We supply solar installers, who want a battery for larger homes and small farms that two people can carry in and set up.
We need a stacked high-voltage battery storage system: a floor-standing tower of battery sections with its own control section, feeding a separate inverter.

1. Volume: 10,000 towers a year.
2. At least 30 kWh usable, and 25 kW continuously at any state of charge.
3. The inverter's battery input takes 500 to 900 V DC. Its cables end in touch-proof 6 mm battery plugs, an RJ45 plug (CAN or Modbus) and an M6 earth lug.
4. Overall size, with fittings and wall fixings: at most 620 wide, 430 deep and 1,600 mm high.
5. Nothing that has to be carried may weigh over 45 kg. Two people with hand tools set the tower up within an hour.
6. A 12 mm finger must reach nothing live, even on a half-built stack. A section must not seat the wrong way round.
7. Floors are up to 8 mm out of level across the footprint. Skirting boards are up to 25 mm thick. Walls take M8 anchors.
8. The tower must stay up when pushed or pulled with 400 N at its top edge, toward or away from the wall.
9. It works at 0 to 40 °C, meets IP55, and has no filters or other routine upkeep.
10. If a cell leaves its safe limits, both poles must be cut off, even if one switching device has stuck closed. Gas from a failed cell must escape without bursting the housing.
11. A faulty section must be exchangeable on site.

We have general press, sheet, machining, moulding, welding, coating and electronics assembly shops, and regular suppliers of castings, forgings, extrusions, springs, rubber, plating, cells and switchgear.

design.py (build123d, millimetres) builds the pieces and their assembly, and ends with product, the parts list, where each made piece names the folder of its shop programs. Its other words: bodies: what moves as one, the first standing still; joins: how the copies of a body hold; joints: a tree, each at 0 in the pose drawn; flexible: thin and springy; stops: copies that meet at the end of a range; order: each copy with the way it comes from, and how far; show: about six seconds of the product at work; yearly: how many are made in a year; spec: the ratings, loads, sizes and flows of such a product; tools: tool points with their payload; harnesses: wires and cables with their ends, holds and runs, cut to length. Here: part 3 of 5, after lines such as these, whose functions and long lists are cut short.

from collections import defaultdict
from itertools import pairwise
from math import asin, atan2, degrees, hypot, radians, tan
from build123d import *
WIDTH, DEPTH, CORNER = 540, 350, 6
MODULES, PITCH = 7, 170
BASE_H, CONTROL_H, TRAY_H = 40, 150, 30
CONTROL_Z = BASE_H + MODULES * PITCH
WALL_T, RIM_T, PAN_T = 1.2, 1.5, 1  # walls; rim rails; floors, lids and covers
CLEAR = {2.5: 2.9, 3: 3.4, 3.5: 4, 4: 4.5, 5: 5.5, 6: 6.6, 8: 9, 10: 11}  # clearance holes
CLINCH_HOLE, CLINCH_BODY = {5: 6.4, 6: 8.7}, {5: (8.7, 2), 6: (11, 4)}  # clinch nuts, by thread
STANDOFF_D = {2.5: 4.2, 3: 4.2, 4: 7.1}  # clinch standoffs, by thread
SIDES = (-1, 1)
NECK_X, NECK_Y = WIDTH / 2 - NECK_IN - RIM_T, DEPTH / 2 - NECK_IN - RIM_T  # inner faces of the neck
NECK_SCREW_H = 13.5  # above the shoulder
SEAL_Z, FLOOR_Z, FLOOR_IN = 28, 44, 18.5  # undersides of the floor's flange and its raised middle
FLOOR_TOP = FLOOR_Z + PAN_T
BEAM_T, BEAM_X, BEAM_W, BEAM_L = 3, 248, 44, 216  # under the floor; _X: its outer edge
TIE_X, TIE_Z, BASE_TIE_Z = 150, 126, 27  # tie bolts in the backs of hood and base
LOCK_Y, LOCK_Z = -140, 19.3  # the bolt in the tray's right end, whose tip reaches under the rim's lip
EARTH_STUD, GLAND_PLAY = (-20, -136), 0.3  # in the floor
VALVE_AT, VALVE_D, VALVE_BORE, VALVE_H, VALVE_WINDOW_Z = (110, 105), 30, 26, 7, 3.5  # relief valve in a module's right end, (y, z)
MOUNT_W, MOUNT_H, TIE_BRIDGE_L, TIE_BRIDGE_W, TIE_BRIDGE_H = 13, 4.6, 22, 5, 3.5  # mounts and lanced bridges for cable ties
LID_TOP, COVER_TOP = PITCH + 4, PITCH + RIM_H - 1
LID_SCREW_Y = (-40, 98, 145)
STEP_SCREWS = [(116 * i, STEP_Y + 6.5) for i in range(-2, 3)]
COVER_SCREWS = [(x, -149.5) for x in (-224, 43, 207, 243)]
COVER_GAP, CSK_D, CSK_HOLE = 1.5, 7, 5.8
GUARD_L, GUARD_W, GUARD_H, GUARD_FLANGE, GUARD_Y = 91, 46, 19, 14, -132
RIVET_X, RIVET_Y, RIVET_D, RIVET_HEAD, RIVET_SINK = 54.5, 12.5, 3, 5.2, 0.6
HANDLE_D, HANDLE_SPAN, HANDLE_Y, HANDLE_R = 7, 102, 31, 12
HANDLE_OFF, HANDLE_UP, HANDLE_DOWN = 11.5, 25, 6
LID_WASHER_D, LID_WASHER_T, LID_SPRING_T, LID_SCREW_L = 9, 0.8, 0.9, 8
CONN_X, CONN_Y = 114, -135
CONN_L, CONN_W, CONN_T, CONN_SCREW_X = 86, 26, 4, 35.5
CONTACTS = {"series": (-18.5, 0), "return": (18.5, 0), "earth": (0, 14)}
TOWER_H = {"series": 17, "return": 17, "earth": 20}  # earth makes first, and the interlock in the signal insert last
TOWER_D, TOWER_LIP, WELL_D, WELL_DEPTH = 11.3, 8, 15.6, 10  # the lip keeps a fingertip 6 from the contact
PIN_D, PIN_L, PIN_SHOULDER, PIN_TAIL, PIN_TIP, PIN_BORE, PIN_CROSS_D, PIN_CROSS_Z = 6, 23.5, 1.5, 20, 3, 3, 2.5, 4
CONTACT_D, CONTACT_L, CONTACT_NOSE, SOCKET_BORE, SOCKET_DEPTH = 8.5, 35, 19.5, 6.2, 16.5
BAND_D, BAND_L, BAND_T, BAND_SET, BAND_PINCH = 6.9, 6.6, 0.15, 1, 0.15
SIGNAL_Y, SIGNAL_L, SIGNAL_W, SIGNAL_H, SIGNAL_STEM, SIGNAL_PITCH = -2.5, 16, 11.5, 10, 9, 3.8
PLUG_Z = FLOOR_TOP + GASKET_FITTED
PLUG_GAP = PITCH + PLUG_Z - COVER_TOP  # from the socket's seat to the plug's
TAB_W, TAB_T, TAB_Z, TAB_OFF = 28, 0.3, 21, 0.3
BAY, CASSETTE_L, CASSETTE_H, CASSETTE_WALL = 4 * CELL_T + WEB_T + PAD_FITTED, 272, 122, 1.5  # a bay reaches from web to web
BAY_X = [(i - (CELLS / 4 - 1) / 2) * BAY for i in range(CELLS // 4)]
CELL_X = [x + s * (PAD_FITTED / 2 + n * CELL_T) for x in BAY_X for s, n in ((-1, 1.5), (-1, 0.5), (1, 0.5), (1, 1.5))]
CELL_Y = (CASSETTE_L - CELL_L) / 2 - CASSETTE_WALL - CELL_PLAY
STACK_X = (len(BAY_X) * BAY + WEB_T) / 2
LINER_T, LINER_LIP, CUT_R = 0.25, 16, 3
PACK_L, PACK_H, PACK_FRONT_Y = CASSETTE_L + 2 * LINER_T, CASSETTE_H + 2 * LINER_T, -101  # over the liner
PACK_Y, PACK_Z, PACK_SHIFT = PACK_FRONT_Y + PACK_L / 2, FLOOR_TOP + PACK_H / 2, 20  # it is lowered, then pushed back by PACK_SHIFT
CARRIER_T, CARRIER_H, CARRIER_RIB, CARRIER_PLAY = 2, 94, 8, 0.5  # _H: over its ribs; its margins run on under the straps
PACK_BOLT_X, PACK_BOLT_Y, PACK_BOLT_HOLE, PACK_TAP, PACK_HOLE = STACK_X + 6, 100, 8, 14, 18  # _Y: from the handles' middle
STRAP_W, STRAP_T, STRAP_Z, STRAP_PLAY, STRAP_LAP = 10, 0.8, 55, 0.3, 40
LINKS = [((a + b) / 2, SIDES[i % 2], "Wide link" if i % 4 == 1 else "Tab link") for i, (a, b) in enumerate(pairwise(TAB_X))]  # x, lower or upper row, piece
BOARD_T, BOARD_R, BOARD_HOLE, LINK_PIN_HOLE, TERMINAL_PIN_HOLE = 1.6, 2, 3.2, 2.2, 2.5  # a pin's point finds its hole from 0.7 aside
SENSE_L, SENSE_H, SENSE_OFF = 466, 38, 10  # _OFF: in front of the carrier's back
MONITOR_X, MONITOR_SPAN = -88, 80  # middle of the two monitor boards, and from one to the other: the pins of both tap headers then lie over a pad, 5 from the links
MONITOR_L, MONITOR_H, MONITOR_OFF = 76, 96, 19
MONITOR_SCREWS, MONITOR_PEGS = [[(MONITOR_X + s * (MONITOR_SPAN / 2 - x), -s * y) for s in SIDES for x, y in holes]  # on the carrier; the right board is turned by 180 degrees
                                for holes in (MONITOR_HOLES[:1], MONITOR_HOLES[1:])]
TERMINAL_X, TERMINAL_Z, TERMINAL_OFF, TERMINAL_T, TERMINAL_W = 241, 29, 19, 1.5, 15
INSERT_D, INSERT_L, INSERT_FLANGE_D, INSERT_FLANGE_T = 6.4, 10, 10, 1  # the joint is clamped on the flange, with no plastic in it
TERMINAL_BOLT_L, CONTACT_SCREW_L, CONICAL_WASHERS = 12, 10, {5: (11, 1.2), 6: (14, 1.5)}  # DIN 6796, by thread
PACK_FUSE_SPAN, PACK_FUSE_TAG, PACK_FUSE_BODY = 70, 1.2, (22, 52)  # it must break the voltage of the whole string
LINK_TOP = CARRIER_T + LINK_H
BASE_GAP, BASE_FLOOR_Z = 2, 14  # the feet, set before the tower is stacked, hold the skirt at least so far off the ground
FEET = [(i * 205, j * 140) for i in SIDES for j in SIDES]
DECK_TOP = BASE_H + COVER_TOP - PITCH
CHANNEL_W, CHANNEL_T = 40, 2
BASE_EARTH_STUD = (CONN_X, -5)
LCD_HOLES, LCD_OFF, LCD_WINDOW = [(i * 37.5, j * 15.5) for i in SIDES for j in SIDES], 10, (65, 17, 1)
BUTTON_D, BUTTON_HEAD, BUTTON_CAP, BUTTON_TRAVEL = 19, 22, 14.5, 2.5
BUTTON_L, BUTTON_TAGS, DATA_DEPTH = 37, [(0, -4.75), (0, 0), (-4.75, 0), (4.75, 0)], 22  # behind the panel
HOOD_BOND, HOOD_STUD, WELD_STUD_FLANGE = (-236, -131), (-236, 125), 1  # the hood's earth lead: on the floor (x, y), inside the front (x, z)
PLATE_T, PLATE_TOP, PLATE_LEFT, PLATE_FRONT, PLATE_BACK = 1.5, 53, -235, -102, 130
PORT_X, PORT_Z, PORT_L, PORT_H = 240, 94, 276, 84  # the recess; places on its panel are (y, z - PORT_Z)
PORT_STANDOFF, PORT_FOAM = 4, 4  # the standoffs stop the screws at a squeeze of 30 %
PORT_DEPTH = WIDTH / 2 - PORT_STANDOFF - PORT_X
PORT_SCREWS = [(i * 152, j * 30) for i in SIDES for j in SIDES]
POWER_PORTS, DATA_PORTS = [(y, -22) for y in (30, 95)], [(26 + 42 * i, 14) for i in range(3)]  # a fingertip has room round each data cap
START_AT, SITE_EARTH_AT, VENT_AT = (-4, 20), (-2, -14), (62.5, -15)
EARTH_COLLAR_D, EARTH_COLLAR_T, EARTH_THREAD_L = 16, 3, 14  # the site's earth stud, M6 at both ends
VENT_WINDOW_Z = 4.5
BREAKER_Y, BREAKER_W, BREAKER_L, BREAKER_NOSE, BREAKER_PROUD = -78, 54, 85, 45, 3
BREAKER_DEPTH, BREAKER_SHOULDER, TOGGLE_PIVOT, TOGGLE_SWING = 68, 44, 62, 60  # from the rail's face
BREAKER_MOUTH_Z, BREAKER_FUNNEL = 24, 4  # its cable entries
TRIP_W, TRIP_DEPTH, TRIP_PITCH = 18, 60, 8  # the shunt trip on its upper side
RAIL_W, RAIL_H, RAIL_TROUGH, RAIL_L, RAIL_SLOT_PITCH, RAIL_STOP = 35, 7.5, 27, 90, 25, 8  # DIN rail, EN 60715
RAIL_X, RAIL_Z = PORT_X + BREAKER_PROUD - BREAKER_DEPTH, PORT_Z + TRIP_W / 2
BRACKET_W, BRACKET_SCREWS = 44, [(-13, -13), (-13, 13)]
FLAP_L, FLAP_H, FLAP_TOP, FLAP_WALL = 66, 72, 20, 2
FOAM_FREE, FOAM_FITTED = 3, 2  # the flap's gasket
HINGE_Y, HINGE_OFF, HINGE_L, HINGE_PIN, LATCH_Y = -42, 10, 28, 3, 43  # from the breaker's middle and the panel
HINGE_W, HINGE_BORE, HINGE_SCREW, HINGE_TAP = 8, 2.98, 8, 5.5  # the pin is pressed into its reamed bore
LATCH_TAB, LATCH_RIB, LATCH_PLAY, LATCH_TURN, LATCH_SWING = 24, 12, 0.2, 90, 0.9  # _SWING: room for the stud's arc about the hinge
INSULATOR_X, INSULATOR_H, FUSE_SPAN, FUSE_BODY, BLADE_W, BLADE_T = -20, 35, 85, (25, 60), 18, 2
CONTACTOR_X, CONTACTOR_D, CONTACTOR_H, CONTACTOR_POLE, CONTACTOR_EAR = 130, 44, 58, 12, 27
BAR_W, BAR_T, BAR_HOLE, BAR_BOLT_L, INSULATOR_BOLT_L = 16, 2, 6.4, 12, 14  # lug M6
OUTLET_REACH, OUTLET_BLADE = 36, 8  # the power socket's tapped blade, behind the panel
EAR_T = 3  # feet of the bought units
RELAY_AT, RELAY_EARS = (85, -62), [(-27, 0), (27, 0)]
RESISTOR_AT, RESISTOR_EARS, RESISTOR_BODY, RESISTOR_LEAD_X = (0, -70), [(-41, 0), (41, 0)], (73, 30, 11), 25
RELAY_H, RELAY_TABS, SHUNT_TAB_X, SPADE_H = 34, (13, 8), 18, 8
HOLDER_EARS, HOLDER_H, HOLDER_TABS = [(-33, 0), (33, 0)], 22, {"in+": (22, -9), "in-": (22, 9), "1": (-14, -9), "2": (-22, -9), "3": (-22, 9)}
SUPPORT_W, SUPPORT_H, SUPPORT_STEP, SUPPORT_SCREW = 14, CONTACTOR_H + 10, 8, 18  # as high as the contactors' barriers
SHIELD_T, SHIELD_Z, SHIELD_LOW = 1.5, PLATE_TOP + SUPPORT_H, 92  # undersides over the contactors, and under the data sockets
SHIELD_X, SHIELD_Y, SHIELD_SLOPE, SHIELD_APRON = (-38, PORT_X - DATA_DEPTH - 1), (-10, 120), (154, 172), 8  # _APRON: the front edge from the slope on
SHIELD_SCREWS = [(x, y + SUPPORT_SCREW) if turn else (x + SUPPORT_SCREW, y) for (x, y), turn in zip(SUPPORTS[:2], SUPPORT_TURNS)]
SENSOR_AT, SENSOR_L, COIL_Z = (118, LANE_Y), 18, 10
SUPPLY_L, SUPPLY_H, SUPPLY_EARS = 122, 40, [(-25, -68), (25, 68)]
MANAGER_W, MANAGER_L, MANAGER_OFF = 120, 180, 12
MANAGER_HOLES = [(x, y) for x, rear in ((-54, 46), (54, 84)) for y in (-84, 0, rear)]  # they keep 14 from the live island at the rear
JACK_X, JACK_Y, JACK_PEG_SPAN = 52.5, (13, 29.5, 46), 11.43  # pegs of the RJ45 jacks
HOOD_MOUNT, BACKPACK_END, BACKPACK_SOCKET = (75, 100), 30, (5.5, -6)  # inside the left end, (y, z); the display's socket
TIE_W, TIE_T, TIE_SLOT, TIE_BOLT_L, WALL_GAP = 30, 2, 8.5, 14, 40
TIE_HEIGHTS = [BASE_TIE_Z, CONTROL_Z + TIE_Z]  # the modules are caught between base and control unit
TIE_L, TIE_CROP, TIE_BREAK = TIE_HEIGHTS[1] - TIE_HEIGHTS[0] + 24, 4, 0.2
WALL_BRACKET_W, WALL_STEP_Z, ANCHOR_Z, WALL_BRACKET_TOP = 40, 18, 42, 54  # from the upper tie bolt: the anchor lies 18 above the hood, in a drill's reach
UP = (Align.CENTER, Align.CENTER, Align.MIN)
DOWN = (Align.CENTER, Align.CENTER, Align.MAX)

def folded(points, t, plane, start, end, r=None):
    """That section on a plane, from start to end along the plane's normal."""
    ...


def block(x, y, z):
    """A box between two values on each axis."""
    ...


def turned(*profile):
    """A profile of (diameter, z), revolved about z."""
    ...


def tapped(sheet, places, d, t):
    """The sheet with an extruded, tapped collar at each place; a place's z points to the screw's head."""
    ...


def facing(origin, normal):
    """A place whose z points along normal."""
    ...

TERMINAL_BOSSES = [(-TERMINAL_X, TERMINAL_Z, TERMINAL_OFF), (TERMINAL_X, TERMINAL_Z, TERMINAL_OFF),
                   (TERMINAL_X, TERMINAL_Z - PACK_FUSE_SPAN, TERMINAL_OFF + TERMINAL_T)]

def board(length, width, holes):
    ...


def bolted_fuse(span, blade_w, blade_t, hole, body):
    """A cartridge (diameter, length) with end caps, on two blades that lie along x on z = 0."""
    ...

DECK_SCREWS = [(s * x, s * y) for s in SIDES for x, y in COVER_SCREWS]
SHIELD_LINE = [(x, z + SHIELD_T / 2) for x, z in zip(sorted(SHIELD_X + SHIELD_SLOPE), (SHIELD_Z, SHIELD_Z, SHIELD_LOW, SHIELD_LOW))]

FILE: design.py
def make_bar_shield():
    """Insulating roof over fuse, shunt, contactors and bars, with an apron that runs on under the data sockets. No wire is tied to it
    or passes through it: for a change of fuses the data plugs are pulled, and it comes off by its two screws."""
    start, z = SHIELD_SLOPE[0] - 8, SHIELD_LINE[0][1]
    with BuildPart() as shield:
        with BuildSketch(Plane.XY.offset(SHIELD_Z)):
            with Locations((SHIELD_X[0], SHIELD_Y[0])):
                RectangleRounded(start - SHIELD_X[0], SHIELD_Y[1] - SHIELD_Y[0], CUT_R, align=Align.MIN)
            with Locations(*SHIELD_SCREWS):
                Circle(CLEAR[4] / 2, mode=Mode.SUBTRACT)
        extrude(amount=SHIELD_T)
        add(folded([(start, z), *SHIELD_LINE[1:]], SHIELD_T, Plane.XZ, CUT_R - SHIELD_Y[1], -SHIELD_APRON, 2 * SHIELD_T))
    return shield.part


def make_management_board():
    pegs = [(JACK_X, y + s * JACK_PEG_SPAN / 2) for y in JACK_Y for s in SIDES]
    return board(MANAGER_W, MANAGER_L, [(MANAGER_HOLES + pegs, BOARD_HOLE)])


def make_breaker_bracket():
    """Stands on z = 0 with the rail's face on x = 0."""
    middle = RAIL_Z - PLATE_TOP
    with BuildPart() as bracket:
        add(folded([(-22, PLATE_T / 2), (-PLATE_T / 2, PLATE_T / 2), (-PLATE_T / 2, middle + RAIL_SLOT_PITCH + 10)], PLATE_T, Plane.XZ, -BRACKET_W / 2, BRACKET_W / 2))
        with Locations(*BRACKET_SCREWS):
            Hole(CLEAR[4] / 2)
    return tapped(bracket.part, [facing((0, 0, middle + s * RAIL_SLOT_PITCH), (1, 0, 0)) for s in SIDES], 4, PLATE_T)


def make_din_rail():
    """DIN rail 35 x 7.5 along y, the front of its lips on z = 0."""
    half = [(RAIL_W / 2, -0.5), (RAIL_TROUGH / 2 - 0.5, -0.5), (RAIL_TROUGH / 2 - 0.5, 0.5 - RAIL_H)]
    with BuildPart() as rail:
        add(folded(half + [(-x, z) for x, z in half[::-1]], 1, Plane.XZ, -RAIL_L / 2, RAIL_L / 2, 0.8))
        with BuildSketch():
            with GridLocations(0, RAIL_SLOT_PITCH, 1, 3):
                SlotOverall(15, 5.3, rotation=90)
        extrude(amount=-RAIL_H, mode=Mode.SUBTRACT)
    return rail.part


def din_foot(length, width, height):
    """A body with a DIN foot, whose floor lies on z = 0."""
    with BuildPart() as body:
        add(block((-length / 2, length / 2), (-width / 2, width / 2), (-5.5, height)))
        Box(RAIL_W - 3, width, 5.5, align=DOWN, mode=Mode.SUBTRACT)
        Box(RAIL_W + 0.2, width, 1.2, align=DOWN, mode=Mode.SUBTRACT)
    return body.part


def make_rail_stop():
    with BuildPart() as stop:
        add(din_foot(BREAKER_NOSE, RAIL_STOP, 28))
        chamfer(stop.edges().filter_by(Axis.Y).group_by(Axis.Z)[-1], 8)
        with Locations((0, 0, 28)):
            Hole(2.5, 10)
    return stop.part


def make_breaker_case():
    """Two poles, and a shunt trip by which the controller switches the whole battery off, its own supply too."""
    with BuildPart() as case:
        with Locations((0, TRIP_W / 2)):
            add(din_foot(BREAKER_L, BREAKER_W + TRIP_W, BREAKER_SHOULDER))
        with Locations((0, (BREAKER_W + TRIP_W) / 2)):
            Box(BREAKER_NOSE, TRIP_W, TRIP_DEPTH, align=UP)
            with Locations((BREAKER_L / 2, 0)), GridLocations(0, TRIP_PITCH, 1, 2):
                with Locations((0, 0, BREAKER_MOUTH_Z)):
                    Box(20, 4, 4, mode=Mode.SUBTRACT)
                with Locations((-7, 0, BREAKER_SHOULDER)):
                    Hole(2.5, 8)
        Box(BREAKER_NOSE, BREAKER_W, BREAKER_DEPTH, align=UP)
        with Locations((0, 0, BREAKER_MOUTH_Z)), GridLocations(BREAKER_L, BREAKER_W / 2, 2, 2):
            Box(2 * BREAKER_FUNNEL, 11, 11, mode=Mode.SUBTRACT)
            Box(30, 6.5, 6.5, mode=Mode.SUBTRACT)
        with Locations((0, 0, BREAKER_SHOULDER)), GridLocations(BREAKER_L - 18, BREAKER_W / 2, 2, 2):
            Hole(4, 8)  # wells of the terminal screws
        with Locations((0, 0, TOGGLE_PIVOT)):
            Cylinder(7.1, BREAKER_W - 11.8, rotation=(90, 0, 0), mode=Mode.SUBTRACT)
            with Locations(*[Rot(0, s * TOGGLE_SWING / 2, 0) for s in (-1, 0, 1)]):
                Box(5, BREAKER_W - 11.8, 16, align=UP, mode=Mode.SUBTRACT)
    return case.part


def make_breaker_toggle():
    with BuildPart() as toggle:
        Box(5, BREAKER_W - 12, 17, align=UP)
        fillet(toggle.edges().filter_by(Axis.Y).group_by(Axis.Z)[-1], 1.5)
        Cylinder(7, BREAKER_W - 12, rotation=(90, 0, 0))
    return toggle.part


def busbar(start, end, step):
    """Runs along x between two bolts, (x, underside) each, and changes height at x = step."""
    (x0, z0), (x1, z1) = start, end
    with BuildPart() as bar:
        add(folded([(x0 - BAR_W / 2, z0 + BAR_T / 2), (step, z0 + BAR_T / 2), (step, z1 + BAR_T / 2), (x1 + BAR_W / 2, z1 + BAR_T / 2)], BAR_T, Plane.XZ, -BAR_W / 2, BAR_W / 2))
        with Locations((x0, 0, z0), (x1, 0, z1)):
            Hole(BAR_HOLE / 2)
    return bar.part


BLADE_TOP, CONTACTOR_TOP = PLATE_TOP + INSULATOR_H + BLADE_T, PLATE_TOP + CONTACTOR_H
BAR_BOLTS = [(INSULATOR_X + FUSE_SPAN, BLADE_TOP), (CONTACTOR_X - CONTACTOR_POLE, CONTACTOR_TOP),
             (CONTACTOR_X + CONTACTOR_POLE, CONTACTOR_TOP), (PORT_X - OUTLET_REACH, PORT_Z + POWER_PORTS[0][1] + OUTLET_BLADE / 2)]


def make_inlet_bar():
    return busbar(*BAR_BOLTS[:2], CONTACTOR_X - 38)


def make_outlet_bar():
    return busbar(*BAR_BOLTS[2:], CONTACTOR_X + 26)


def make_insulator():
    with BuildPart() as post:
        add(turned((0, -6), (6, -6), (6, 0), (20, 0), (20, INSULATOR_H), (6, INSULATOR_H), (6, INSULATOR_H - 12), (0, INSULATOR_H - 12)))
        with BuildSketch(Plane.XY.offset(6)):
            RegularPolygon(24 / 2, 6, major_radius=False)
        extrude(amount=14)
    return post.part


def make_main_fuse():
    return bolted_fuse(FUSE_SPAN, BLADE_W, BLADE_T, BAR_HOLE, FUSE_BODY)


def spade():
    """Tab 4.8 x 0.8, IEC 61210."""
    return block((-0.4, 0.4), (-2.4, 2.4), (0, SPADE_H))


def make_shunt():
    with BuildPart() as shunt:
        Box(FUSE_SPAN + BLADE_W, BLADE_W, BLADE_T, align=UP)
        with GridLocations(FUSE_SPAN, 0, 2, 1):
            Hole(BAR_HOLE / 2)
        with GridLocations(0, BLADE_W, 1, 2):
            Box(30, 4, BLADE_T, align=UP, mode=Mode.SUBTRACT)  # the resistance strip
        with Locations(*[(s * SHUNT_TAB_X, 0, BLADE_T) for s in SIDES]):
            add(spade())
    return shunt.part


def ears(places, width, d):
    """The foot of a bought unit, through two screws."""
    with BuildPart() as foot:
        with BuildSketch():
            SlotCenterPoint((0, 0), places[1], width)
            with Locations(*places):
                Circle(CLEAR[d] / 2, mode=Mode.SUBTRACT)
        extrude(amount=EAR_T)
    return foot.part


def make_contactor():
    with BuildPart() as contactor:
        Cylinder(CONTACTOR_D / 2, CONTACTOR_H - 2, align=UP)
        fillet(contactor.edges().sort_by(Axis.Z)[-1], 2)
        add(ears([(0, s * CONTACTOR_EAR) for s in SIDES], 10, 4))
        Box(2, 34, SUPPORT_H, align=UP)  # barrier between the poles
        with Locations((-CONTACTOR_D / 2, 0, COIL_Z)):
            Box(4, 9, 6)  # the coil's leads leave here
        with Locations((0, 0, CONTACTOR_H)), GridLocations(2 * CONTACTOR_POLE, 0, 2, 1):
            Cylinder(6.5, 2, align=DOWN)
            Hole(6 / 2, 12)
    return contactor.part


def make_precharge_relay():
    """Contact tabs at the rear, coil tabs in front."""
    with BuildPart() as relay:
        Box(42, 30, RELAY_H, align=UP)
        fillet(relay.edges().filter_by(Axis.Z), 2)
        Box(38, 1.5, RELAY_H + SPADE_H, align=UP)
        add(ears(RELAY_EARS, 12, 4))
        with Locations(*[(i * RELAY_TABS[0], j * RELAY_TABS[1], RELAY_H) for i in SIDES for j in SIDES]):
            add(spade())
    return relay.part


def make_auxiliary_fuse_holder():
    """Two covered 10 x 38 links with a barrier between them."""
    with BuildPart() as holder:
        Box(56, 34, HOLDER_H, align=UP)
        chamfer(holder.edges().filter_by(Axis.X).group_by(Axis.Z)[-1], 3)
        Box(56, 1.5, HOLDER_H + 14, align=UP)
        add(ears(HOLDER_EARS, 10, 4))
        with Locations(*[(*at, HOLDER_H) for at in HOLDER_TABS.values()]):
            add(spade())
    return holder.part


def make_precharge_resistor():
    """Its ceramic turns high-ohmic as it warms, so that it bears a shorted outlet for any time."""
    with BuildPart() as resistor:
        Box(*RESISTOR_BODY, align=UP)
        chamfer(resistor.edges().filter_by(Axis.X).group_by(Axis.Z)[-1], 2)
        add(ears(RESISTOR_EARS, 10, 3))
    return resistor.part


def make_auxiliary_converter():
    with BuildPart() as supply:
        Box(75, SUPPLY_L, SUPPLY_H, align=UP)
        Box(75, 146, EAR_T, align=UP)
        with Locations(*SUPPLY_EARS):
            Hole(CLEAR[4] / 2)
    return supply.part


def make_temperature_sensor():
    with BuildPart() as sensor:
        Cylinder(4.5, 1, align=UP)
        add(block((0, 8), (-2, 2), (0, 1)))
        add(block((6, SENSOR_L), (-2.5, 2.5), (0, 4.5)))
        Hole(CLEAR[4] / 2)
    return sensor.part


def make_power_socket():
    """Touch-proof pin in a locking collar, M20 barrel, and a tapped blade inside."""
    with BuildPart() as socket:
        add(turned((0, -24), (17, -24), (17, -12), (20, -12), (20, 0), (27, 0), (27, 3), (18, 3), (18, 15), (16, 15), (16, 18), (18, 18), (17, 24),
                   (11, 24), (11, 4), (6, 4), (6, 19), (4, 20), (0, 20)))
        add(block((-7, 7), (-OUTLET_BLADE / 2, OUTLET_BLADE / 2), (-OUTLET_REACH - 8, -24)))
        with Locations(facing((0, 0, -OUTLET_REACH), (0, 1, 0))):
            Hole(6 / 2)
    return socket.part


def make_data_socket():
    with BuildPart() as socket:
        add(turned((0, -DATA_DEPTH), (19.5, -DATA_DEPTH), (19.5, -10), (20, -10), (20, 0), (27, 0), (27, 3), (22, 3), (22, 14), (0, 14)))
        for z, align in ((14, DOWN), (-DATA_DEPTH, UP)):
            with Locations((0, 0, z)):
                Box(11.9, 6.9, 14, align=align, mode=Mode.SUBTRACT)  # RJ45, IEC 60603-7
                with Locations((0, -6.9 / 2)):
                    Box(6.3, 3, 14, align=align, mode=Mode.SUBTRACT)
                    Box(4.1, 6, 14, align=align, mode=Mode.SUBTRACT)
    return socket.part


def make_data_cap():
    with BuildPart() as cap:
        add(turned((22, 3), (26, 3), (26, 16), (24, 17), (0, 17), (0, 15), (22, 15)))
        with PolarLocations(13.5, 12):
            Cylinder(1.1, 18, align=UP, mode=Mode.SUBTRACT)
    return cap.part


def make_vent():
    """Air passes its bore, a membrane, and four windows under the cap."""
    with BuildPart() as vent:
        add(turned((6, 0), (6, -9), (12, -9), (12, 0), (15, 0), (15, 6.5), (12, 7.5), (0, 7.5), (0, 6), (6, 6)))
        add(make_hexagon_nut(12, 17, 3))
        with Locations((0, 0, VENT_WINDOW_Z)), PolarLocations(5, 4):
            Box(6, 3.5, 2.4, mode=Mode.SUBTRACT)
    return vent.part


def make_relief_valve():
    """Lets a venting cell's gas straight out of its module, and breathes through a membrane. Its barb snaps behind the wall;
    it is drawn without its sprung disc and its gasket"""
    barb, cap, roof = -WALL_T - 3, VALVE_D + 8, VALVE_H - 1.5
    with BuildPart() as valve:
        add(turned((VALVE_BORE, barb), (VALVE_D - 1, barb), (VALVE_D + 1.3, -WALL_T), (VALVE_D, -WALL_T), (VALVE_D, 0), (cap, 0), (cap, VALVE_H - 1), (cap - 2, VALVE_H),
                   (0, VALVE_H), (0, roof), (VALVE_BORE, roof)))
        with Locations((0, 0, VALVE_WINDOW_Z)), PolarLocations(VALVE_D / 2, 6):
            Box(10, 11, 2 * (roof - VALVE_WINDOW_Z), mode=Mode.SUBTRACT)
    return valve.part


def make_button_body():
    with BuildPart() as body:
        add(turned((0, -30), (BUTTON_D - 2, -30), (BUTTON_D - 2, -16), (BUTTON_D, -16), (BUTTON_D, 0), (BUTTON_HEAD, 0), (BUTTON_HEAD, 1.2), (BUTTON_HEAD - 1.6, 2),
                   (16.9, 2), (16.9, 1.75), (BUTTON_CAP + 0.2, 1.75), (BUTTON_CAP + 0.2, -0.6 - BUTTON_TRAVEL), (0, -0.6 - BUTTON_TRAVEL)))
        with Locations((0, 0, -30)), Locations(*BUTTON_TAGS):
            Box(0.5, 2.8, BUTTON_L - 30, align=DOWN)
    return body.part


def make_button_cap():
    return turned((0, -0.5), (BUTTON_CAP, -0.5), (BUTTON_CAP, 2), (BUTTON_CAP - 0.6, 2.3), (0, 2.3))


def make_display():
    """16 x 2 character module; the front of its board lies on z = 0."""
    with BuildPart() as display:
        Box(80, 36, BOARD_T, align=DOWN)
        with Locations(*LCD_HOLES):
            Hole(CLEAR[2.5] / 2)
        Box(71.3, 24.3, 7.6, align=UP)
        add(block((-BACKPACK_END, 12), (-4, 15), (-BOARD_T, -10.5)))  # serial backpack
        with Locations((-BACKPACK_END, *BACKPACK_SOCKET)):
            Box(13, 10.6, 2.9, mode=Mode.SUBTRACT)
    return display.part


# ================================================================ ties
def make_tie_strap():
    """Built flat: y is the height above the floor."""
    with BuildPart() as strap:
        with BuildSketch() as blank:
            with Locations((0, sum(TIE_HEIGHTS) / 2)):
                Rectangle(TIE_W, TIE_L)
            chamfer(blank.vertices(), TIE_CROP)
            with Locations(*[(0, z) for z in TIE_HEIGHTS]):
                SlotOverall(TIE_SLOT, CLEAR[5], rotation=90, mode=Mode.SUBTRACT)
        extrude(amount=-TIE_T)
        chamfer([edge for face in strap.faces().filter_by(Plane.XY) for edge in face.outer_wire().edges()], TIE_BREAK)
    return strap.part


def make_wall_bracket():
    """Lies on the strap at y = 0, under the upper tie bolt at z = 0; the slot takes an M8 anchor."""
    far = WALL_GAP - 1.5 * TIE_T
    with BuildPart() as bracket:
        add(folded([(TIE_T / 2, -20), (TIE_T / 2, WALL_STEP_Z), (far, WALL_STEP_Z), (far, WALL_BRACKET_TOP)], TIE_T, Plane.YZ, -WALL_BRACKET_W / 2, WALL_BRACKET_W / 2))
        with BuildSketch(Plane.XZ):
            Circle(CLEAR[5] / 2)
            with Locations((0, ANCHOR_Z)):
                SlotOverall(18, CLEAR[8])
        extrude(amount=-WALL_GAP, mode=Mode.SUBTRACT)
    return bracket.part


# ================================================================ standard parts
PAN_HEADS = {2.5: (5, 2.1), 2.9: (5.5, 2.4), 3: (5.6, 2.4), 3.5: (6.6, 2.9), 4: (8, 3.1)}
FLANGE_HEADS = {5: (8, 11.8, 5.4, 5), 6: (10, 14.2, 6.6, 6)}  # flats, flange, height of a bolt's head, of a nut


def cross_recess(d):
    with BuildPart() as recess:
        for plane in (Plane.XZ, Plane.YZ):
            with BuildSketch(plane):
                Polygon((-0.15 * d, -0.4 * d), (0.15 * d, -0.4 * d), (0.5 * d, 0), (-0.5 * d, 0), align=None)
            extrude(amount=0.1 * d, both=True)
    return recess.part


def make_pan_screw(d, length, tapping=False):
    head, high = PAN_HEADS[d]
    tip = [(0.2 * d, -length), (d, 0.8 * d - length)] if tapping else [(0.77 * d, -length), (d, 0.12 * d - length)]
    with BuildPart() as screw:
        add(turned((0, -length), *tip, (d, 0), (head, 0), (head, 0.6 * high), (0.65 * head, high), (0, high)))
        with Locations((0, 0, high)):
            add(cross_recess(d), mode=Mode.SUBTRACT)
    return screw.part


def make_lid_screw():
    """Pan head with a captive spring washer, drawn pressed flat, and a plain one, which lies on z = 0."""
    with BuildPart() as screw:
        Cylinder(LID_WASHER_D / 2, LID_WASHER_T, align=UP)
        with Locations((0, 0, LID_WASHER_T)):
            Cylinder(7.6 / 2, LID_SPRING_T, align=UP)
        with Locations((0, 0, LID_WASHER_T + LID_SPRING_T)):
            add(make_pan_screw(4, LID_SCREW_L))
    return screw.part


def make_countersunk_screw(length):
    with BuildPart() as screw:
        add(turned((0, -length), (3.2, -length), (4, 0.5 - length), (4, -0.9), (CSK_D - 1.8, -0.9), (CSK_D, 0), (0, 0)))
        add(cross_recess(3.5), mode=Mode.SUBTRACT)
    return screw.part


def make_hexagon_nut(d, flats, height):
    with BuildPart() as nut:
        with BuildSketch():
            RegularPolygon(flats / 2, 6, major_radius=False)
            Circle(d / 2, mode=Mode.SUBTRACT)
        extrude(amount=height)
    return nut.part


def make_flange_nut(d):
    flats, flange, _, height = FLANGE_HEADS[d]
    with BuildPart() as nut:
        add(make_hexagon_nut(d, flats, height))
        add(turned((d, 0), (flange, 0), (flange, 1), (flats - 1, 2), (d, 2)))
    return nut.part


def make_flange_bolt(d, length):
    flats, flange, height, _ = FLANGE_HEADS[d]
    with BuildPart() as bolt:
        with BuildSketch():
            RegularPolygon(flats / 2, 6, major_radius=False)
        extrude(amount=height)
        add(turned((0, -length), (0.77 * d, -length), (d, 0.15 * d - length), (d, 0), (flange, 0), (flange, 1), (flats - 1, 2), (0, 2)))
    return bolt.part


def make_clinch_nut(d):
    shank, (body, height) = CLINCH_HOLE[d], CLINCH_BODY[d]
    return turned((d, -0.9), (shank, -0.9), (shank, 0), (body, 0), (body, height), (d, height))


def make_weld_stud():
    """M5 x 12, ISO 13918 PT."""
    return turned((0, 0), (6.5, 0), (6.5, WELD_STUD_FLANGE), (4.5, WELD_STUD_FLANGE), (4.5, 2), (5, 2), (5, 11.5), (4, 12), (0, 12))


def make_site_earth_stud():
    """Stainless, and welded through the panel by its collar (on z = 0), which is the seat of the site's lug; the tower's earth lead goes on its inner end."""
    top, end = EARTH_COLLAR_T + EARTH_THREAD_L, -EARTH_THREAD_L
    return turned((0, end), (4.8, end), (6, end + 0.6), (6, 0), (EARTH_COLLAR_D, 0), (EARTH_COLLAR_D, EARTH_COLLAR_T), (6, EARTH_COLLAR_T), (6, top - 0.6), (4.8, top), (0, top))


def make_stud(d, length):
    """Clinch stud, drawn without the head that is pressed flush into the sheet"""
    return turned((0, 0), (d, 0), (d, length - 0.6), (d - 1.2, length), (0, length))


def make_standoff(d, length):
    """Clinch standoff, drawn without the head that is pressed flush into the sheet"""
    return turned((d, 0), (STANDOFF_D[d], 0), (STANDOFF_D[d], length), (d, length))


def make_terminal_insert():
    """Drawn without the knurl that is melted into the boss"""
    return turned((5, -INSERT_L), (INSERT_D, -INSERT_L), (INSERT_D, -INSERT_FLANGE_T), (INSERT_FLANGE_D, -INSERT_FLANGE_T), (INSERT_FLANGE_D, 0), (5, 0))


def washer_and_shank(d, length):
    """A captive conical washer, drawn pressed flat on z = 0, and the shank below it."""
    washer, t = CONICAL_WASHERS[d]
    return turned((0, t - length), (0.8 * d, t - length), (d, t - length + 0.7), (d, 0), (washer, 0), (washer, t), (0, t))


def make_terminal_bolt(d, length):
    with BuildPart() as bolt:
        add(washer_and_shank(d, length))
        with BuildSketch(Plane.XY.offset(CONICAL_WASHERS[d][1])):
            RegularPolygon(FLANGE_HEADS[d][0] / 2, 6, major_radius=False)
        extrude(amount=d / 2 + 1)
    return bolt.part


def make_contact_screw():
    with BuildPart() as screw:
        add(washer_and_shank(5, CONTACT_SCREW_L))
        with Locations((0, 0, CONICAL_WASHERS[5][1])):
            add(turned((0, 0), (9.5, 0), (9.5, 0.4), (8.6, 1.1), (4.4, 2.75), (0, 2.75)))
        with BuildSketch(screw.faces().sort_by(Axis.Z)[-1]):
            RegularPolygon(3 / 2, 6, major_radius=False)
        extrude(amount=-2, mode=Mode.SUBTRACT)
    return screw.part


def make_guard_rivet():
    under = -2 * PAN_T
    return turned((1.8, 0), (RIVET_HEAD, 0), (RIVET_D + 0.1, -RIVET_SINK), (RIVET_D + 0.1, under), (4.4, under), (4.4, under - 1.2), (3.2, under - 3), (1.8, under - 3))


def make_tie_mount():
    """Self-adhesive; the tie passes under its saddle, across a cable that runs along x."""
    with BuildPart() as mount:
        with BuildSketch():
            RectangleRounded(MOUNT_W, MOUNT_W, 2)
        extrude(amount=1.8)
        Box(9, 6, MOUNT_H, align=UP)
        with Locations((0, 0, 1.8)):
            Box(4.2, 6, 1.6, align=UP, mode=Mode.SUBTRACT)
    return mount.part


def make_hinge_pin():
    return turned((0, 0), (2.4, 0), (HINGE_PIN, 0.3), (HINGE_PIN, 39.7), (2.4, 40), (0, 40))


# ================================================================ places, joins and order
PLACES, BODIES, JOINS = defaultdict(list), defaultdict(list), []
ABOVE, BELOW, LEFT, RIGHT, FRONT, REAR = (0, 0, 1), (0, 0, -1), (-1, 0, 0), (1, 0, 0), (0, -1, 0), (0, 1, 0)
HALF_TURNS = (Rot(0, 0, 0), Rot(0, 0, 180))
PACK_FRONT = facing((0, PACK_FRONT_Y, PACK_Z), FRONT)
PORT_FACE = facing((PORT_X, 0, PORT_Z), RIGHT)

TIE_BOLTS = {**{f"{name} tie bolt": ((side * TIE_X, DEPTH / 2 + 2 * TIE_T, TIE_HEIGHTS[1]), REAR) for side, name in zip(SIDES, ("left", "right"))},
             "front tie bolt": ((WIDTH / 2, LOCK_Y, CONTROL_Z + LOCK_Z), RIGHT)}  # those that free the control unit: seat, and way out
BOLT_OUT = TIE_BOLT_L + 2


class Tier:
    """One storey of the tower: it numbers the copies that it is given, and keeps them by piece."""

    def __init__(self, name, z):
        self.name, self.z, self.has = name, z, defaultdict(list)

    def add(self, piece, *places, body=None):
        names = [f"{piece}-{len(PLACES[piece]) + i + 1}" for i in range(len(places))]
        PLACES[piece] += [Pos(0, 0, self.z) * place for place in places]
        BODIES[body or self.name] += names
        self.has[piece] += names
        return names


def join(these, those, how):
    """Joins copies pair by pair, or each of these to a single one."""
    JOINS.extend([a, b, how] for a, b in zip(these, those * len(these) if len(those) == 1 else those))


def put(copies, way=None, travel=40):
    return {"put": list(copies), "from": way, "travel": travel} if way else {"put": list(copies)}


def group(name, steps, way=None, travel=40, path=None):
    """Two steps: a sub-assembly is built aside, then fitted."""
    return [{"group": name, "steps": steps}, {"put": ["@" + name], "path": path} if path else put(["@" + name], way, travel)]


def fit_tie_nuts(tier, back_panel, z):
    nuts = tier.add("Tie nut", *[facing((s * TIE_X, DEPTH / 2 - WALL_T, z), FRONT) for s in SIDES])
    join(nuts, back_panel, "press")
    return put(nuts, FRONT, 3)


def fit_rim(tier, z, wall_sheet, back_panel, pieces, sides):
    """Rails are laser welded in a jig and sanded flush; ledges are spot welded. With one side only, the back brings its own rim."""
    long_rail, left, right, ledge = pieces
    rails = tier.add(long_rail, *[turn * Pos(0, -DEPTH / 2, z) for turn in HALF_TURNS[:sides]])
    ends = tier.add(left, Pos(-WIDTH / 2, 0, z) * Rot(0, 0, -90)) + tier.add(right, Pos(WIDTH / 2, 0, z) * Rot(0, 0, 90))
    angles = tier.add(ledge, *[turn * Pos(0, 0, z + COVER_TOP - PITCH - PAN_T) for turn in HALF_TURNS[:sides]])
    join(rails + ends, wall_sheet, "weld")
    join(rails[1:], back_panel, "weld")
    join(angles, rails, "weld")
    for rail in (rails + back_panel)[:2]:
        join(ends, [rail], "weld")
    return [put(rails, ABOVE), put(angles, ABOVE), put(ends, ABOVE)]


def fit_beams(tier, pan):
    beams = tier.add("Floor beam", *[Pos(0, HANDLE_Y) * turn for turn in HALF_TURNS])
    join(beams, pan, "weld")  # spot welded in a jig that locates in the plug's window
    return put(beams, BELOW)


def fit_floor(tier, pan, studs):
    seal = tier.add("Stack seal", Pos(0, 0, SEAL_Z))
    stud = tier.add("Earth stud", *[Pos(*at, FLOOR_Z) for at in studs])
    join(seal, pan, "glue")
    join(stud, pan, "press")
    return [put(stud, BELOW), put(seal, BELOW)]


def fit_earth_nuts(tier, studs):
    """They follow the earth leads onto the floor's studs."""
    return put(tier.add("Flange nut M5", *[Pos(*at, FLOOR_TOP) for at in studs]), ABOVE)


def fit_plug(tier):
    """The lower connector comes down in front of the pack and is screwed from below."""
    at = Pos(CONN_X, CONN_Y, PLUG_Z)
    gasket = tier.add("Plug gasket", Pos(CONN_X, CONN_Y, FLOOR_TOP))
    body = tier.add("Plug body", at)
    pins = tier.add("Pin contact", *[at * Pos(*xy) for xy in CONTACTS.values()])
    insert = tier.add("Signal plug", at * facing((0, SIGNAL_Y, 0), BELOW))
    screws = tier.add("Plug screw", *[facing((CONN_X + s * CONN_SCREW_X, CONN_Y, FLOOR_Z), BELOW) for s in SIDES])
    lug_screws = tier.add("Contact screw", *[at * Pos(*xy, PIN_TAIL) for xy in CONTACTS.values()])
    join(body * len(pins), pins, "overmould")
    join(insert, body, "snap")
    join(gasket, body, "glue")
    return [*group(f"{tier.name} plug", [put(pins), put(body, ABOVE), put(insert, BELOW), put(gasket, BELOW)],
                   path=[(0, 0, PLUG_GAP + WELL_DEPTH - CONN_T - 1), (0, -7, 0), (0, 0, PITCH)]), put(screws, BELOW), put(lug_screws, ABOVE, 15)]


def fit_socket(tier, sheet, z):
    """Guard and floating upper connector on a cover or deck whose top lies at z."""
    at = Pos(CONN_X, CONN_Y, z)
    halves = [Pos(CONN_X, GUARD_Y, z) * turn for turn in HALF_TURNS]
    guards = tier.add("Guard half", *halves)
    rivets = tier.add("Guard rivet", *[half * Pos(RIVET_X, s * RIVET_Y, PAN_T) for half in halves for s in SIDES])
    body = tier.add("Socket body", at)
    mouths = [at * Pos(*xy, TOWER_H[name] - TOWER_LIP) for name, xy in CONTACTS.items()]
    contacts = tier.add("Socket contact", *mouths)
    bands = tier.add("Contact band", *[mouth * Pos(0, 0, -BAND_SET) for mouth in mouths])
    insert = tier.add("Signal socket", at * Pos(0, SIGNAL_Y, CONN_T))
    bushes = tier.add("Float bush", *[at * Pos(s * CONN_SCREW_X, 0) for s in SIDES])
    screws = tier.add("Float screw", *[at * Pos(s * CONN_SCREW_X, 0) for s in SIDES])
    lug_screws = tier.add("Contact screw", *[mouth * facing((0, 0, -CONTACT_L), BELOW) for mouth in mouths])
    join(body * len(contacts), contacts, "overmould")
    join(bands, contacts, "snap")
    join(insert, body, "snap")
    return [put(guards[:1], ABOVE), put(guards[1:], ABOVE), put(rivets, ABOVE),
            *group(f"{tier.name} socket", [put(contacts), put(body, ABOVE), put(bands, ABOVE, 20), put(insert, ABOVE), put(bushes, ABOVE)], ABOVE, 50),
            put(screws, ABOVE), put(lug_screws, BELOW, 20)]


def build_base():
    tier = Tier("tower", 0)
    floor_top = BASE_FLOOR_Z + PAN_T
    wall_sheet = tier.add("Base wall", Pos(0, 0, BASE_GAP))
    back_panel = tier.add("Base back", Pos(0, 0, BASE_GAP))
    pan = tier.add("Base floor", Pos(0, 0, BASE_FLOOR_Z))
    channels = tier.add("Foot channel", *[Pos(x, 0, floor_top) for x, _ in FEET[::2]])
    nuts = tier.add("Foot weld nut", *[Pos(x, y, floor_top + CHANNEL_T) for x, y in FEET])
    feet = tier.add("Levelling foot", *[Pos(x, y, BASE_FLOOR_Z) for x, y in FEET])
    stud = tier.add("Earth stud", facing((*BASE_EARTH_STUD, DECK_TOP), BELOW))
    earth_nut = tier.add("Flange nut M5", facing((*BASE_EARTH_STUD, DECK_TOP - PAN_T), BELOW))
    deck = tier.add("Base deck", Pos(0, 0, DECK_TOP))
    guides = tier.add("Base guide", *[Pos(0, HANDLE_Y, BASE_H) * turn for turn in HALF_TURNS[::-1]])
    *rim, ends = fit_rim(tier, BASE_H, wall_sheet, back_panel, ("Base rim rail", "Base rim end", "Base rim end", "Base ledge"), 2)
    for name, end, guide in zip(("left", "right"), ends["put"], guides):
        rim += group(f"{name} guide", [put([end]), put([guide], BELOW, 50)], ABOVE)
    steps = [put(pan), put(channels, ABOVE), put(nuts, ABOVE), put(wall_sheet, BELOW), put(back_panel, REAR),
             *rim, fit_tie_nuts(tier, back_panel, BASE_TIE_Z), put(feet, BELOW, 45),
             *group("base deck", [put(deck), put(stud, ABOVE), *fit_socket(tier, deck, DECK_TOP), put(earth_nut, BELOW)], ABOVE, 60),
             put(tier.add("Cover screw", *[Pos(x, y, DECK_TOP) for x, y in DECK_SCREWS]), ABOVE)]
    join(back_panel + pan + channels, wall_sheet, "weld")
    join(back_panel + channels, pan, "weld")
    join(nuts, [channel for channel in channels for _ in SIDES], "weld")
    join(stud, deck, "press")
    join(guides, tier.has["Base rim end"], "weld")
    return tier, steps


def build_pack(tier):
    """Every other cell is turned upside down, so that each link joins a plus tab to the next minus tab. A press holds the stack at its length from the liner
    to the straps; the bare carrier goes over the tabs, and each link is then set between its two in plain view."""
    middle, on_edge, turned_over = Pos(0, PACK_Y, PACK_Z), facing((0, 0, 0), RIGHT), (Rot(0, 180, 0), Rot(0, 0, 0))
    plates = tier.add("End plate", *[middle * turn * Pos(STACK_X, 0) for turn in turned_over])
    left, right = tier.add("End cassette", *[middle * turn * Pos(BAY_X[0] - BAY / 2, 0) for turn in turned_over[::-1]])
    cells = tier.add("Cell", *[middle * Pos(x, CELL_Y) * turned_over[i % 2] for i, x in enumerate(CELL_X)])
    cassettes = [left, *tier.add("Cassette", *[middle * Pos(x + BAY / 2, 0) for x in BAY_X[:-1]]), right]
    pads = tier.add("Swelling pad", *[middle * Pos(x, CELL_Y) * on_edge for x in BAY_X])
    straps = tier.add("Pack strap", *[middle * Pos(0, 0, s * STRAP_Z) for s in SIDES])
    liner = tier.add("Pack liner", middle)
    stack = [left]
    for i, pad in enumerate(pads):
        a, b, c, d = cells[4 * i:4 * i + 4]
        stack += [a, b, pad, c, d, cassettes[i + 1]]
        join([a, b, pad, c, d], [cassettes[i], a, b, d, cassettes[i + 1]], "glue")  # transfer tape
    join([left, right], plates, "glue")
    join(cassettes, liner, "glue")

    carrier = tier.add("Link carrier", PACK_FRONT)
    inserts = tier.add("Terminal insert", *[PACK_FRONT * Pos(*boss) for boss in TERMINAL_BOSSES])
    links = [tier.add(piece, PACK_FRONT * Pos(x, row * TAB_Z, CARRIER_T) * HALF_TURNS[row < 0])[0] for x, row, piece in LINKS]
    terminals = tier.add("Minus terminal", PACK_FRONT) + tier.add("Plus terminal", PACK_FRONT)
    cover = tier.add("Link cover", PACK_FRONT * Pos(0, 0, LINK_TOP))
    sense = tier.add("Sense board", PACK_FRONT * Pos(0, 0, SENSE_OFF))
    monitors = tier.add("Monitor board", *[PACK_FRONT * Pos(MONITOR_X, 0, MONITOR_OFF) * turn * Pos(-MONITOR_SPAN / 2, 0) for turn in HALF_TURNS])
    screws = tier.add("Monitor screw", *[PACK_FRONT * Pos(*at, MONITOR_OFF + BOARD_T) for at in MONITOR_SCREWS])
    join(links + sense + monitors, carrier, "press")
    join(inserts, carrier, "press")  # melted in
    join(terminals[:1] + links, cells, "weld")  # ultrasonic, with no melt and little heat
    join(links + terminals[1:], cells, "weld")
    join(terminals + links, sense, "solder")
    return [put(plates[:1]), *[put([copy], RIGHT, 35) for copy in stack + plates[1:]], {"put": liner, "in_place": "wound"},
            *group(f"{tier.name} carrier", [put(carrier), put(inserts, FRONT, 15)], FRONT, 20), {"put": straps, "in_place": "wound"},
            *[put(copies, FRONT) for copies in (links, terminals, cover, sense, monitors, screws)]]


def fit_pack_fuse(tier):
    """It goes in between two tabs of the ledge, once the pack is bolted down."""
    fuse = tier.add("Module fuse", PACK_FRONT * Pos(TERMINAL_X, TERMINAL_Z - PACK_FUSE_SPAN / 2, TERMINAL_OFF + TERMINAL_T) * Rot(0, 0, 90))
    bolts = tier.add("Terminal bolt", *[PACK_FRONT * Pos(x, y, TERMINAL_OFF + TERMINAL_T + PACK_FUSE_TAG * (x > 0)) for x, y, _ in TERMINAL_BOSSES])
    between = sum(x for x, _ in COVER_SCREWS[-2:]) / 2
    out, aside, up = (0, -TERMINAL_BOLT_L, 0), (between - TERMINAL_X, 0, 0), (0, 0, PITCH)
    return [{"put": fuse, "path": [out, aside, up]}, {"put": bolts[:2], "path": [out, up]}, {"put": bolts[2:], "path": [out, aside, up]}]


def fit_handle(tier, side):
    inward, outward, z = (-side, 0, 0), (side, 0, 0), PITCH + NECK_SCREW_H
    legs = [HANDLE_Y + s * HANDLE_SPAN / 2 for s in SIDES]
    handle = tier.add("Handle", Pos(side * (NECK_X - HANDLE_OFF), HANDLE_Y, z))
    posts = tier.add("Handle post", *[facing((side * NECK_X, y, z), inward) for y in legs])
    nuts = tier.add("Handle nut", *[facing((side * (NECK_X + RIM_T), y, z), outward) for y in legs])
    join(posts, handle, "weld")
    return [put(tier.add("Lid screw", *[facing((side * (NECK_X - PAN_T), y, z), inward) for y in LID_SCREW_Y]), inward, 15),
            *group(f"{tier.name} {'left' if side < 0 else 'right'} handle", [put(handle), put(posts, outward, 15)], inward), put(nuts, outward)]


def build_module(number):
    tier = Tier(f"module {number}", BASE_H + (number - 1) * PITCH)
    wall_sheet = tier.add("Module wall", Pos())
    back_panel = tier.add("Module back", Pos())
    pan = tier.add("Module floor", Pos(0, 0, SEAL_Z))
    pack = build_pack(tier)
    bolts = tier.add("Pack bolt", *[facing((i * PACK_BOLT_X, HANDLE_Y + j * PACK_BOLT_Y, FLOOR_Z - BEAM_T), BELOW) for i in SIDES for j in SIDES])
    cover = tier.add("Raised cover", Pos(0, 0, COVER_TOP))
    valve = tier.add("Relief valve", facing((WIDTH / 2, *VALVE_AT), RIGHT))
    join(back_panel, wall_sheet, "weld")
    join(wall_sheet + back_panel, pan, "weld")  # spot welded to the floor's skirt, with a flat electrode outside, through a sealer that cures with the powder
    join(valve, wall_sheet, "snap")
    join(tier.has["Pack liner"], pan, "glue")  # the pack is set down in structural adhesive between the floor's beads, which holds each cassette down
    steps = [put(pan), fit_beams(tier, pan), put(wall_sheet, BELOW, PITCH), put(back_panel, REAR),
             *fit_rim(tier, PITCH, wall_sheet, back_panel, ("Rim rail", "Left rim end", "Right rim end", "Cover ledge"), 1),
             *fit_floor(tier, pan, [EARTH_STUD]), put(valve, RIGHT),
             *group(f"{tier.name} pack", pack, path=[(0, -PACK_SHIFT, 0), (0, 0, PITCH)]), put(bolts, BELOW), *fit_pack_fuse(tier),
             *fit_plug(tier), fit_earth_nuts(tier, [EARTH_STUD]), put(tier.add("Lid", Pos(0, 0, LID_TOP)), ABOVE), *fit_handle(tier, -1), *fit_handle(tier, 1),
             *group(f"{tier.name} cover", [put(cover), *fit_socket(tier, cover, COVER_TOP)], ABOVE, 50),
             put(tier.add("Cover screw", *[Pos(x, y, COVER_TOP) for x, y in COVER_SCREWS])
                 + tier.add("Lid screw", *[Pos(x, y, LID_TOP + PAN_T) for x, y in STEP_SCREWS]), ABOVE)]
    return tier, group(tier.name, steps, ABOVE, 60)


def fit_nutted(tier, piece, nut, places, way):
    """Units that go through a wall from outside, with a nut behind."""
    inward = tuple(-v for v in way)
    return [put(tier.add(piece, *places), way, 70), put(tier.add(nut, *[at * facing((0, 0, -WALL_T), BELOW) for at in places]), inward, 50)]


def fit_button(tier, at, way, body):
    steps = fit_nutted(tier, "Button body", "Button nut", [at], way)
    steps[0]["put"] += tier.add("Button cap", at, body=body)
    return steps


def build_port_panel(tier):
    def outside(at, z=0):
        return PORT_FACE * Pos(*at, z)

    def inside(at, z=0):
        return PORT_FACE * facing((*at, z - WALL_T), BELOW)

    breaker, hinge, latch = (BREAKER_Y, 0), (BREAKER_Y + HINGE_Y, 0), (BREAKER_Y + LATCH_Y, 0)
    panel = tier.add("Port panel", PORT_FACE)
    standoffs = tier.add("Port standoff", *[outside(at, PORT_DEPTH - WALL_T) for at in PORT_SCREWS])
    stud = tier.add("Site earth stud", outside(SITE_EARTH_AT))
    gaskets = tier.add("Port gasket", outside((0, 0), PORT_DEPTH + (PORT_STANDOFF - WALL_T - PORT_FOAM) / 2)) + tier.add("Flap gasket", outside(breaker))
    hinge_block = tier.add("Hinge block", outside(hinge))
    pin = tier.add("Hinge pin", outside(hinge, HINGE_OFF) * facing((0, -20, 0), REAR))
    flap = tier.add("Breaker flap", outside(breaker), body="flap")
    ferrule = tier.add("Latch ferrule", outside(latch, FOAM_FITTED + FLAP_WALL), body="flap")
    keeper = tier.add("Latch keeper", outside(latch))
    wing = tier.add("Latch stud", outside(latch, FOAM_FITTED + FLAP_WALL), body="latch")
    join(stud, panel, "weld")  # tight all round its collar, before the powder
    join(standoffs + keeper, panel, "press")
    join(gaskets, panel, "glue")
    join(pin, hinge_block, "press")
    join(ferrule, flap, "stake")  # flared before the flap is hung; the order puts it last, when the cam enters its keeper
    return [put(panel), put(stud, RIGHT), put(standoffs + keeper, LEFT), put(gaskets, RIGHT), put(tier.add("Flange nut M6", inside(SITE_EARTH_AT)), LEFT),
            put(tier.add("Flange nut M6", outside(SITE_EARTH_AT, EARTH_COLLAR_T)), RIGHT),
            *fit_nutted(tier, "Plus socket", "Locknut M20", [outside(POWER_PORTS[0])], RIGHT),
            *fit_nutted(tier, "Minus socket", "Locknut M20", [outside(POWER_PORTS[1])], RIGHT),
            *fit_nutted(tier, "Data socket", "Locknut M20", [outside(at) for at in DATA_PORTS], RIGHT),
            *fit_nutted(tier, "Vent", "Locknut M12", [outside(VENT_AT)], RIGHT), *fit_button(tier, outside(START_AT), RIGHT, "start button"),
            put(tier.add("Data cap", *[outside(at) for at in DATA_PORTS]), RIGHT),
            *group("flap", [put(flap), put(hinge_block, LEFT), put(pin, ABOVE, 60)], RIGHT),
            put(tier.add("Hinge screw", *[inside((hinge[0], s * HINGE_SCREW)) for s in SIDES]), LEFT),
            {**put(ferrule + wing, RIGHT), "turn": {"at": [PORT_X, latch[0], tier.z + PORT_Z], "axis": RIGHT, "angle": LATCH_TURN}}]
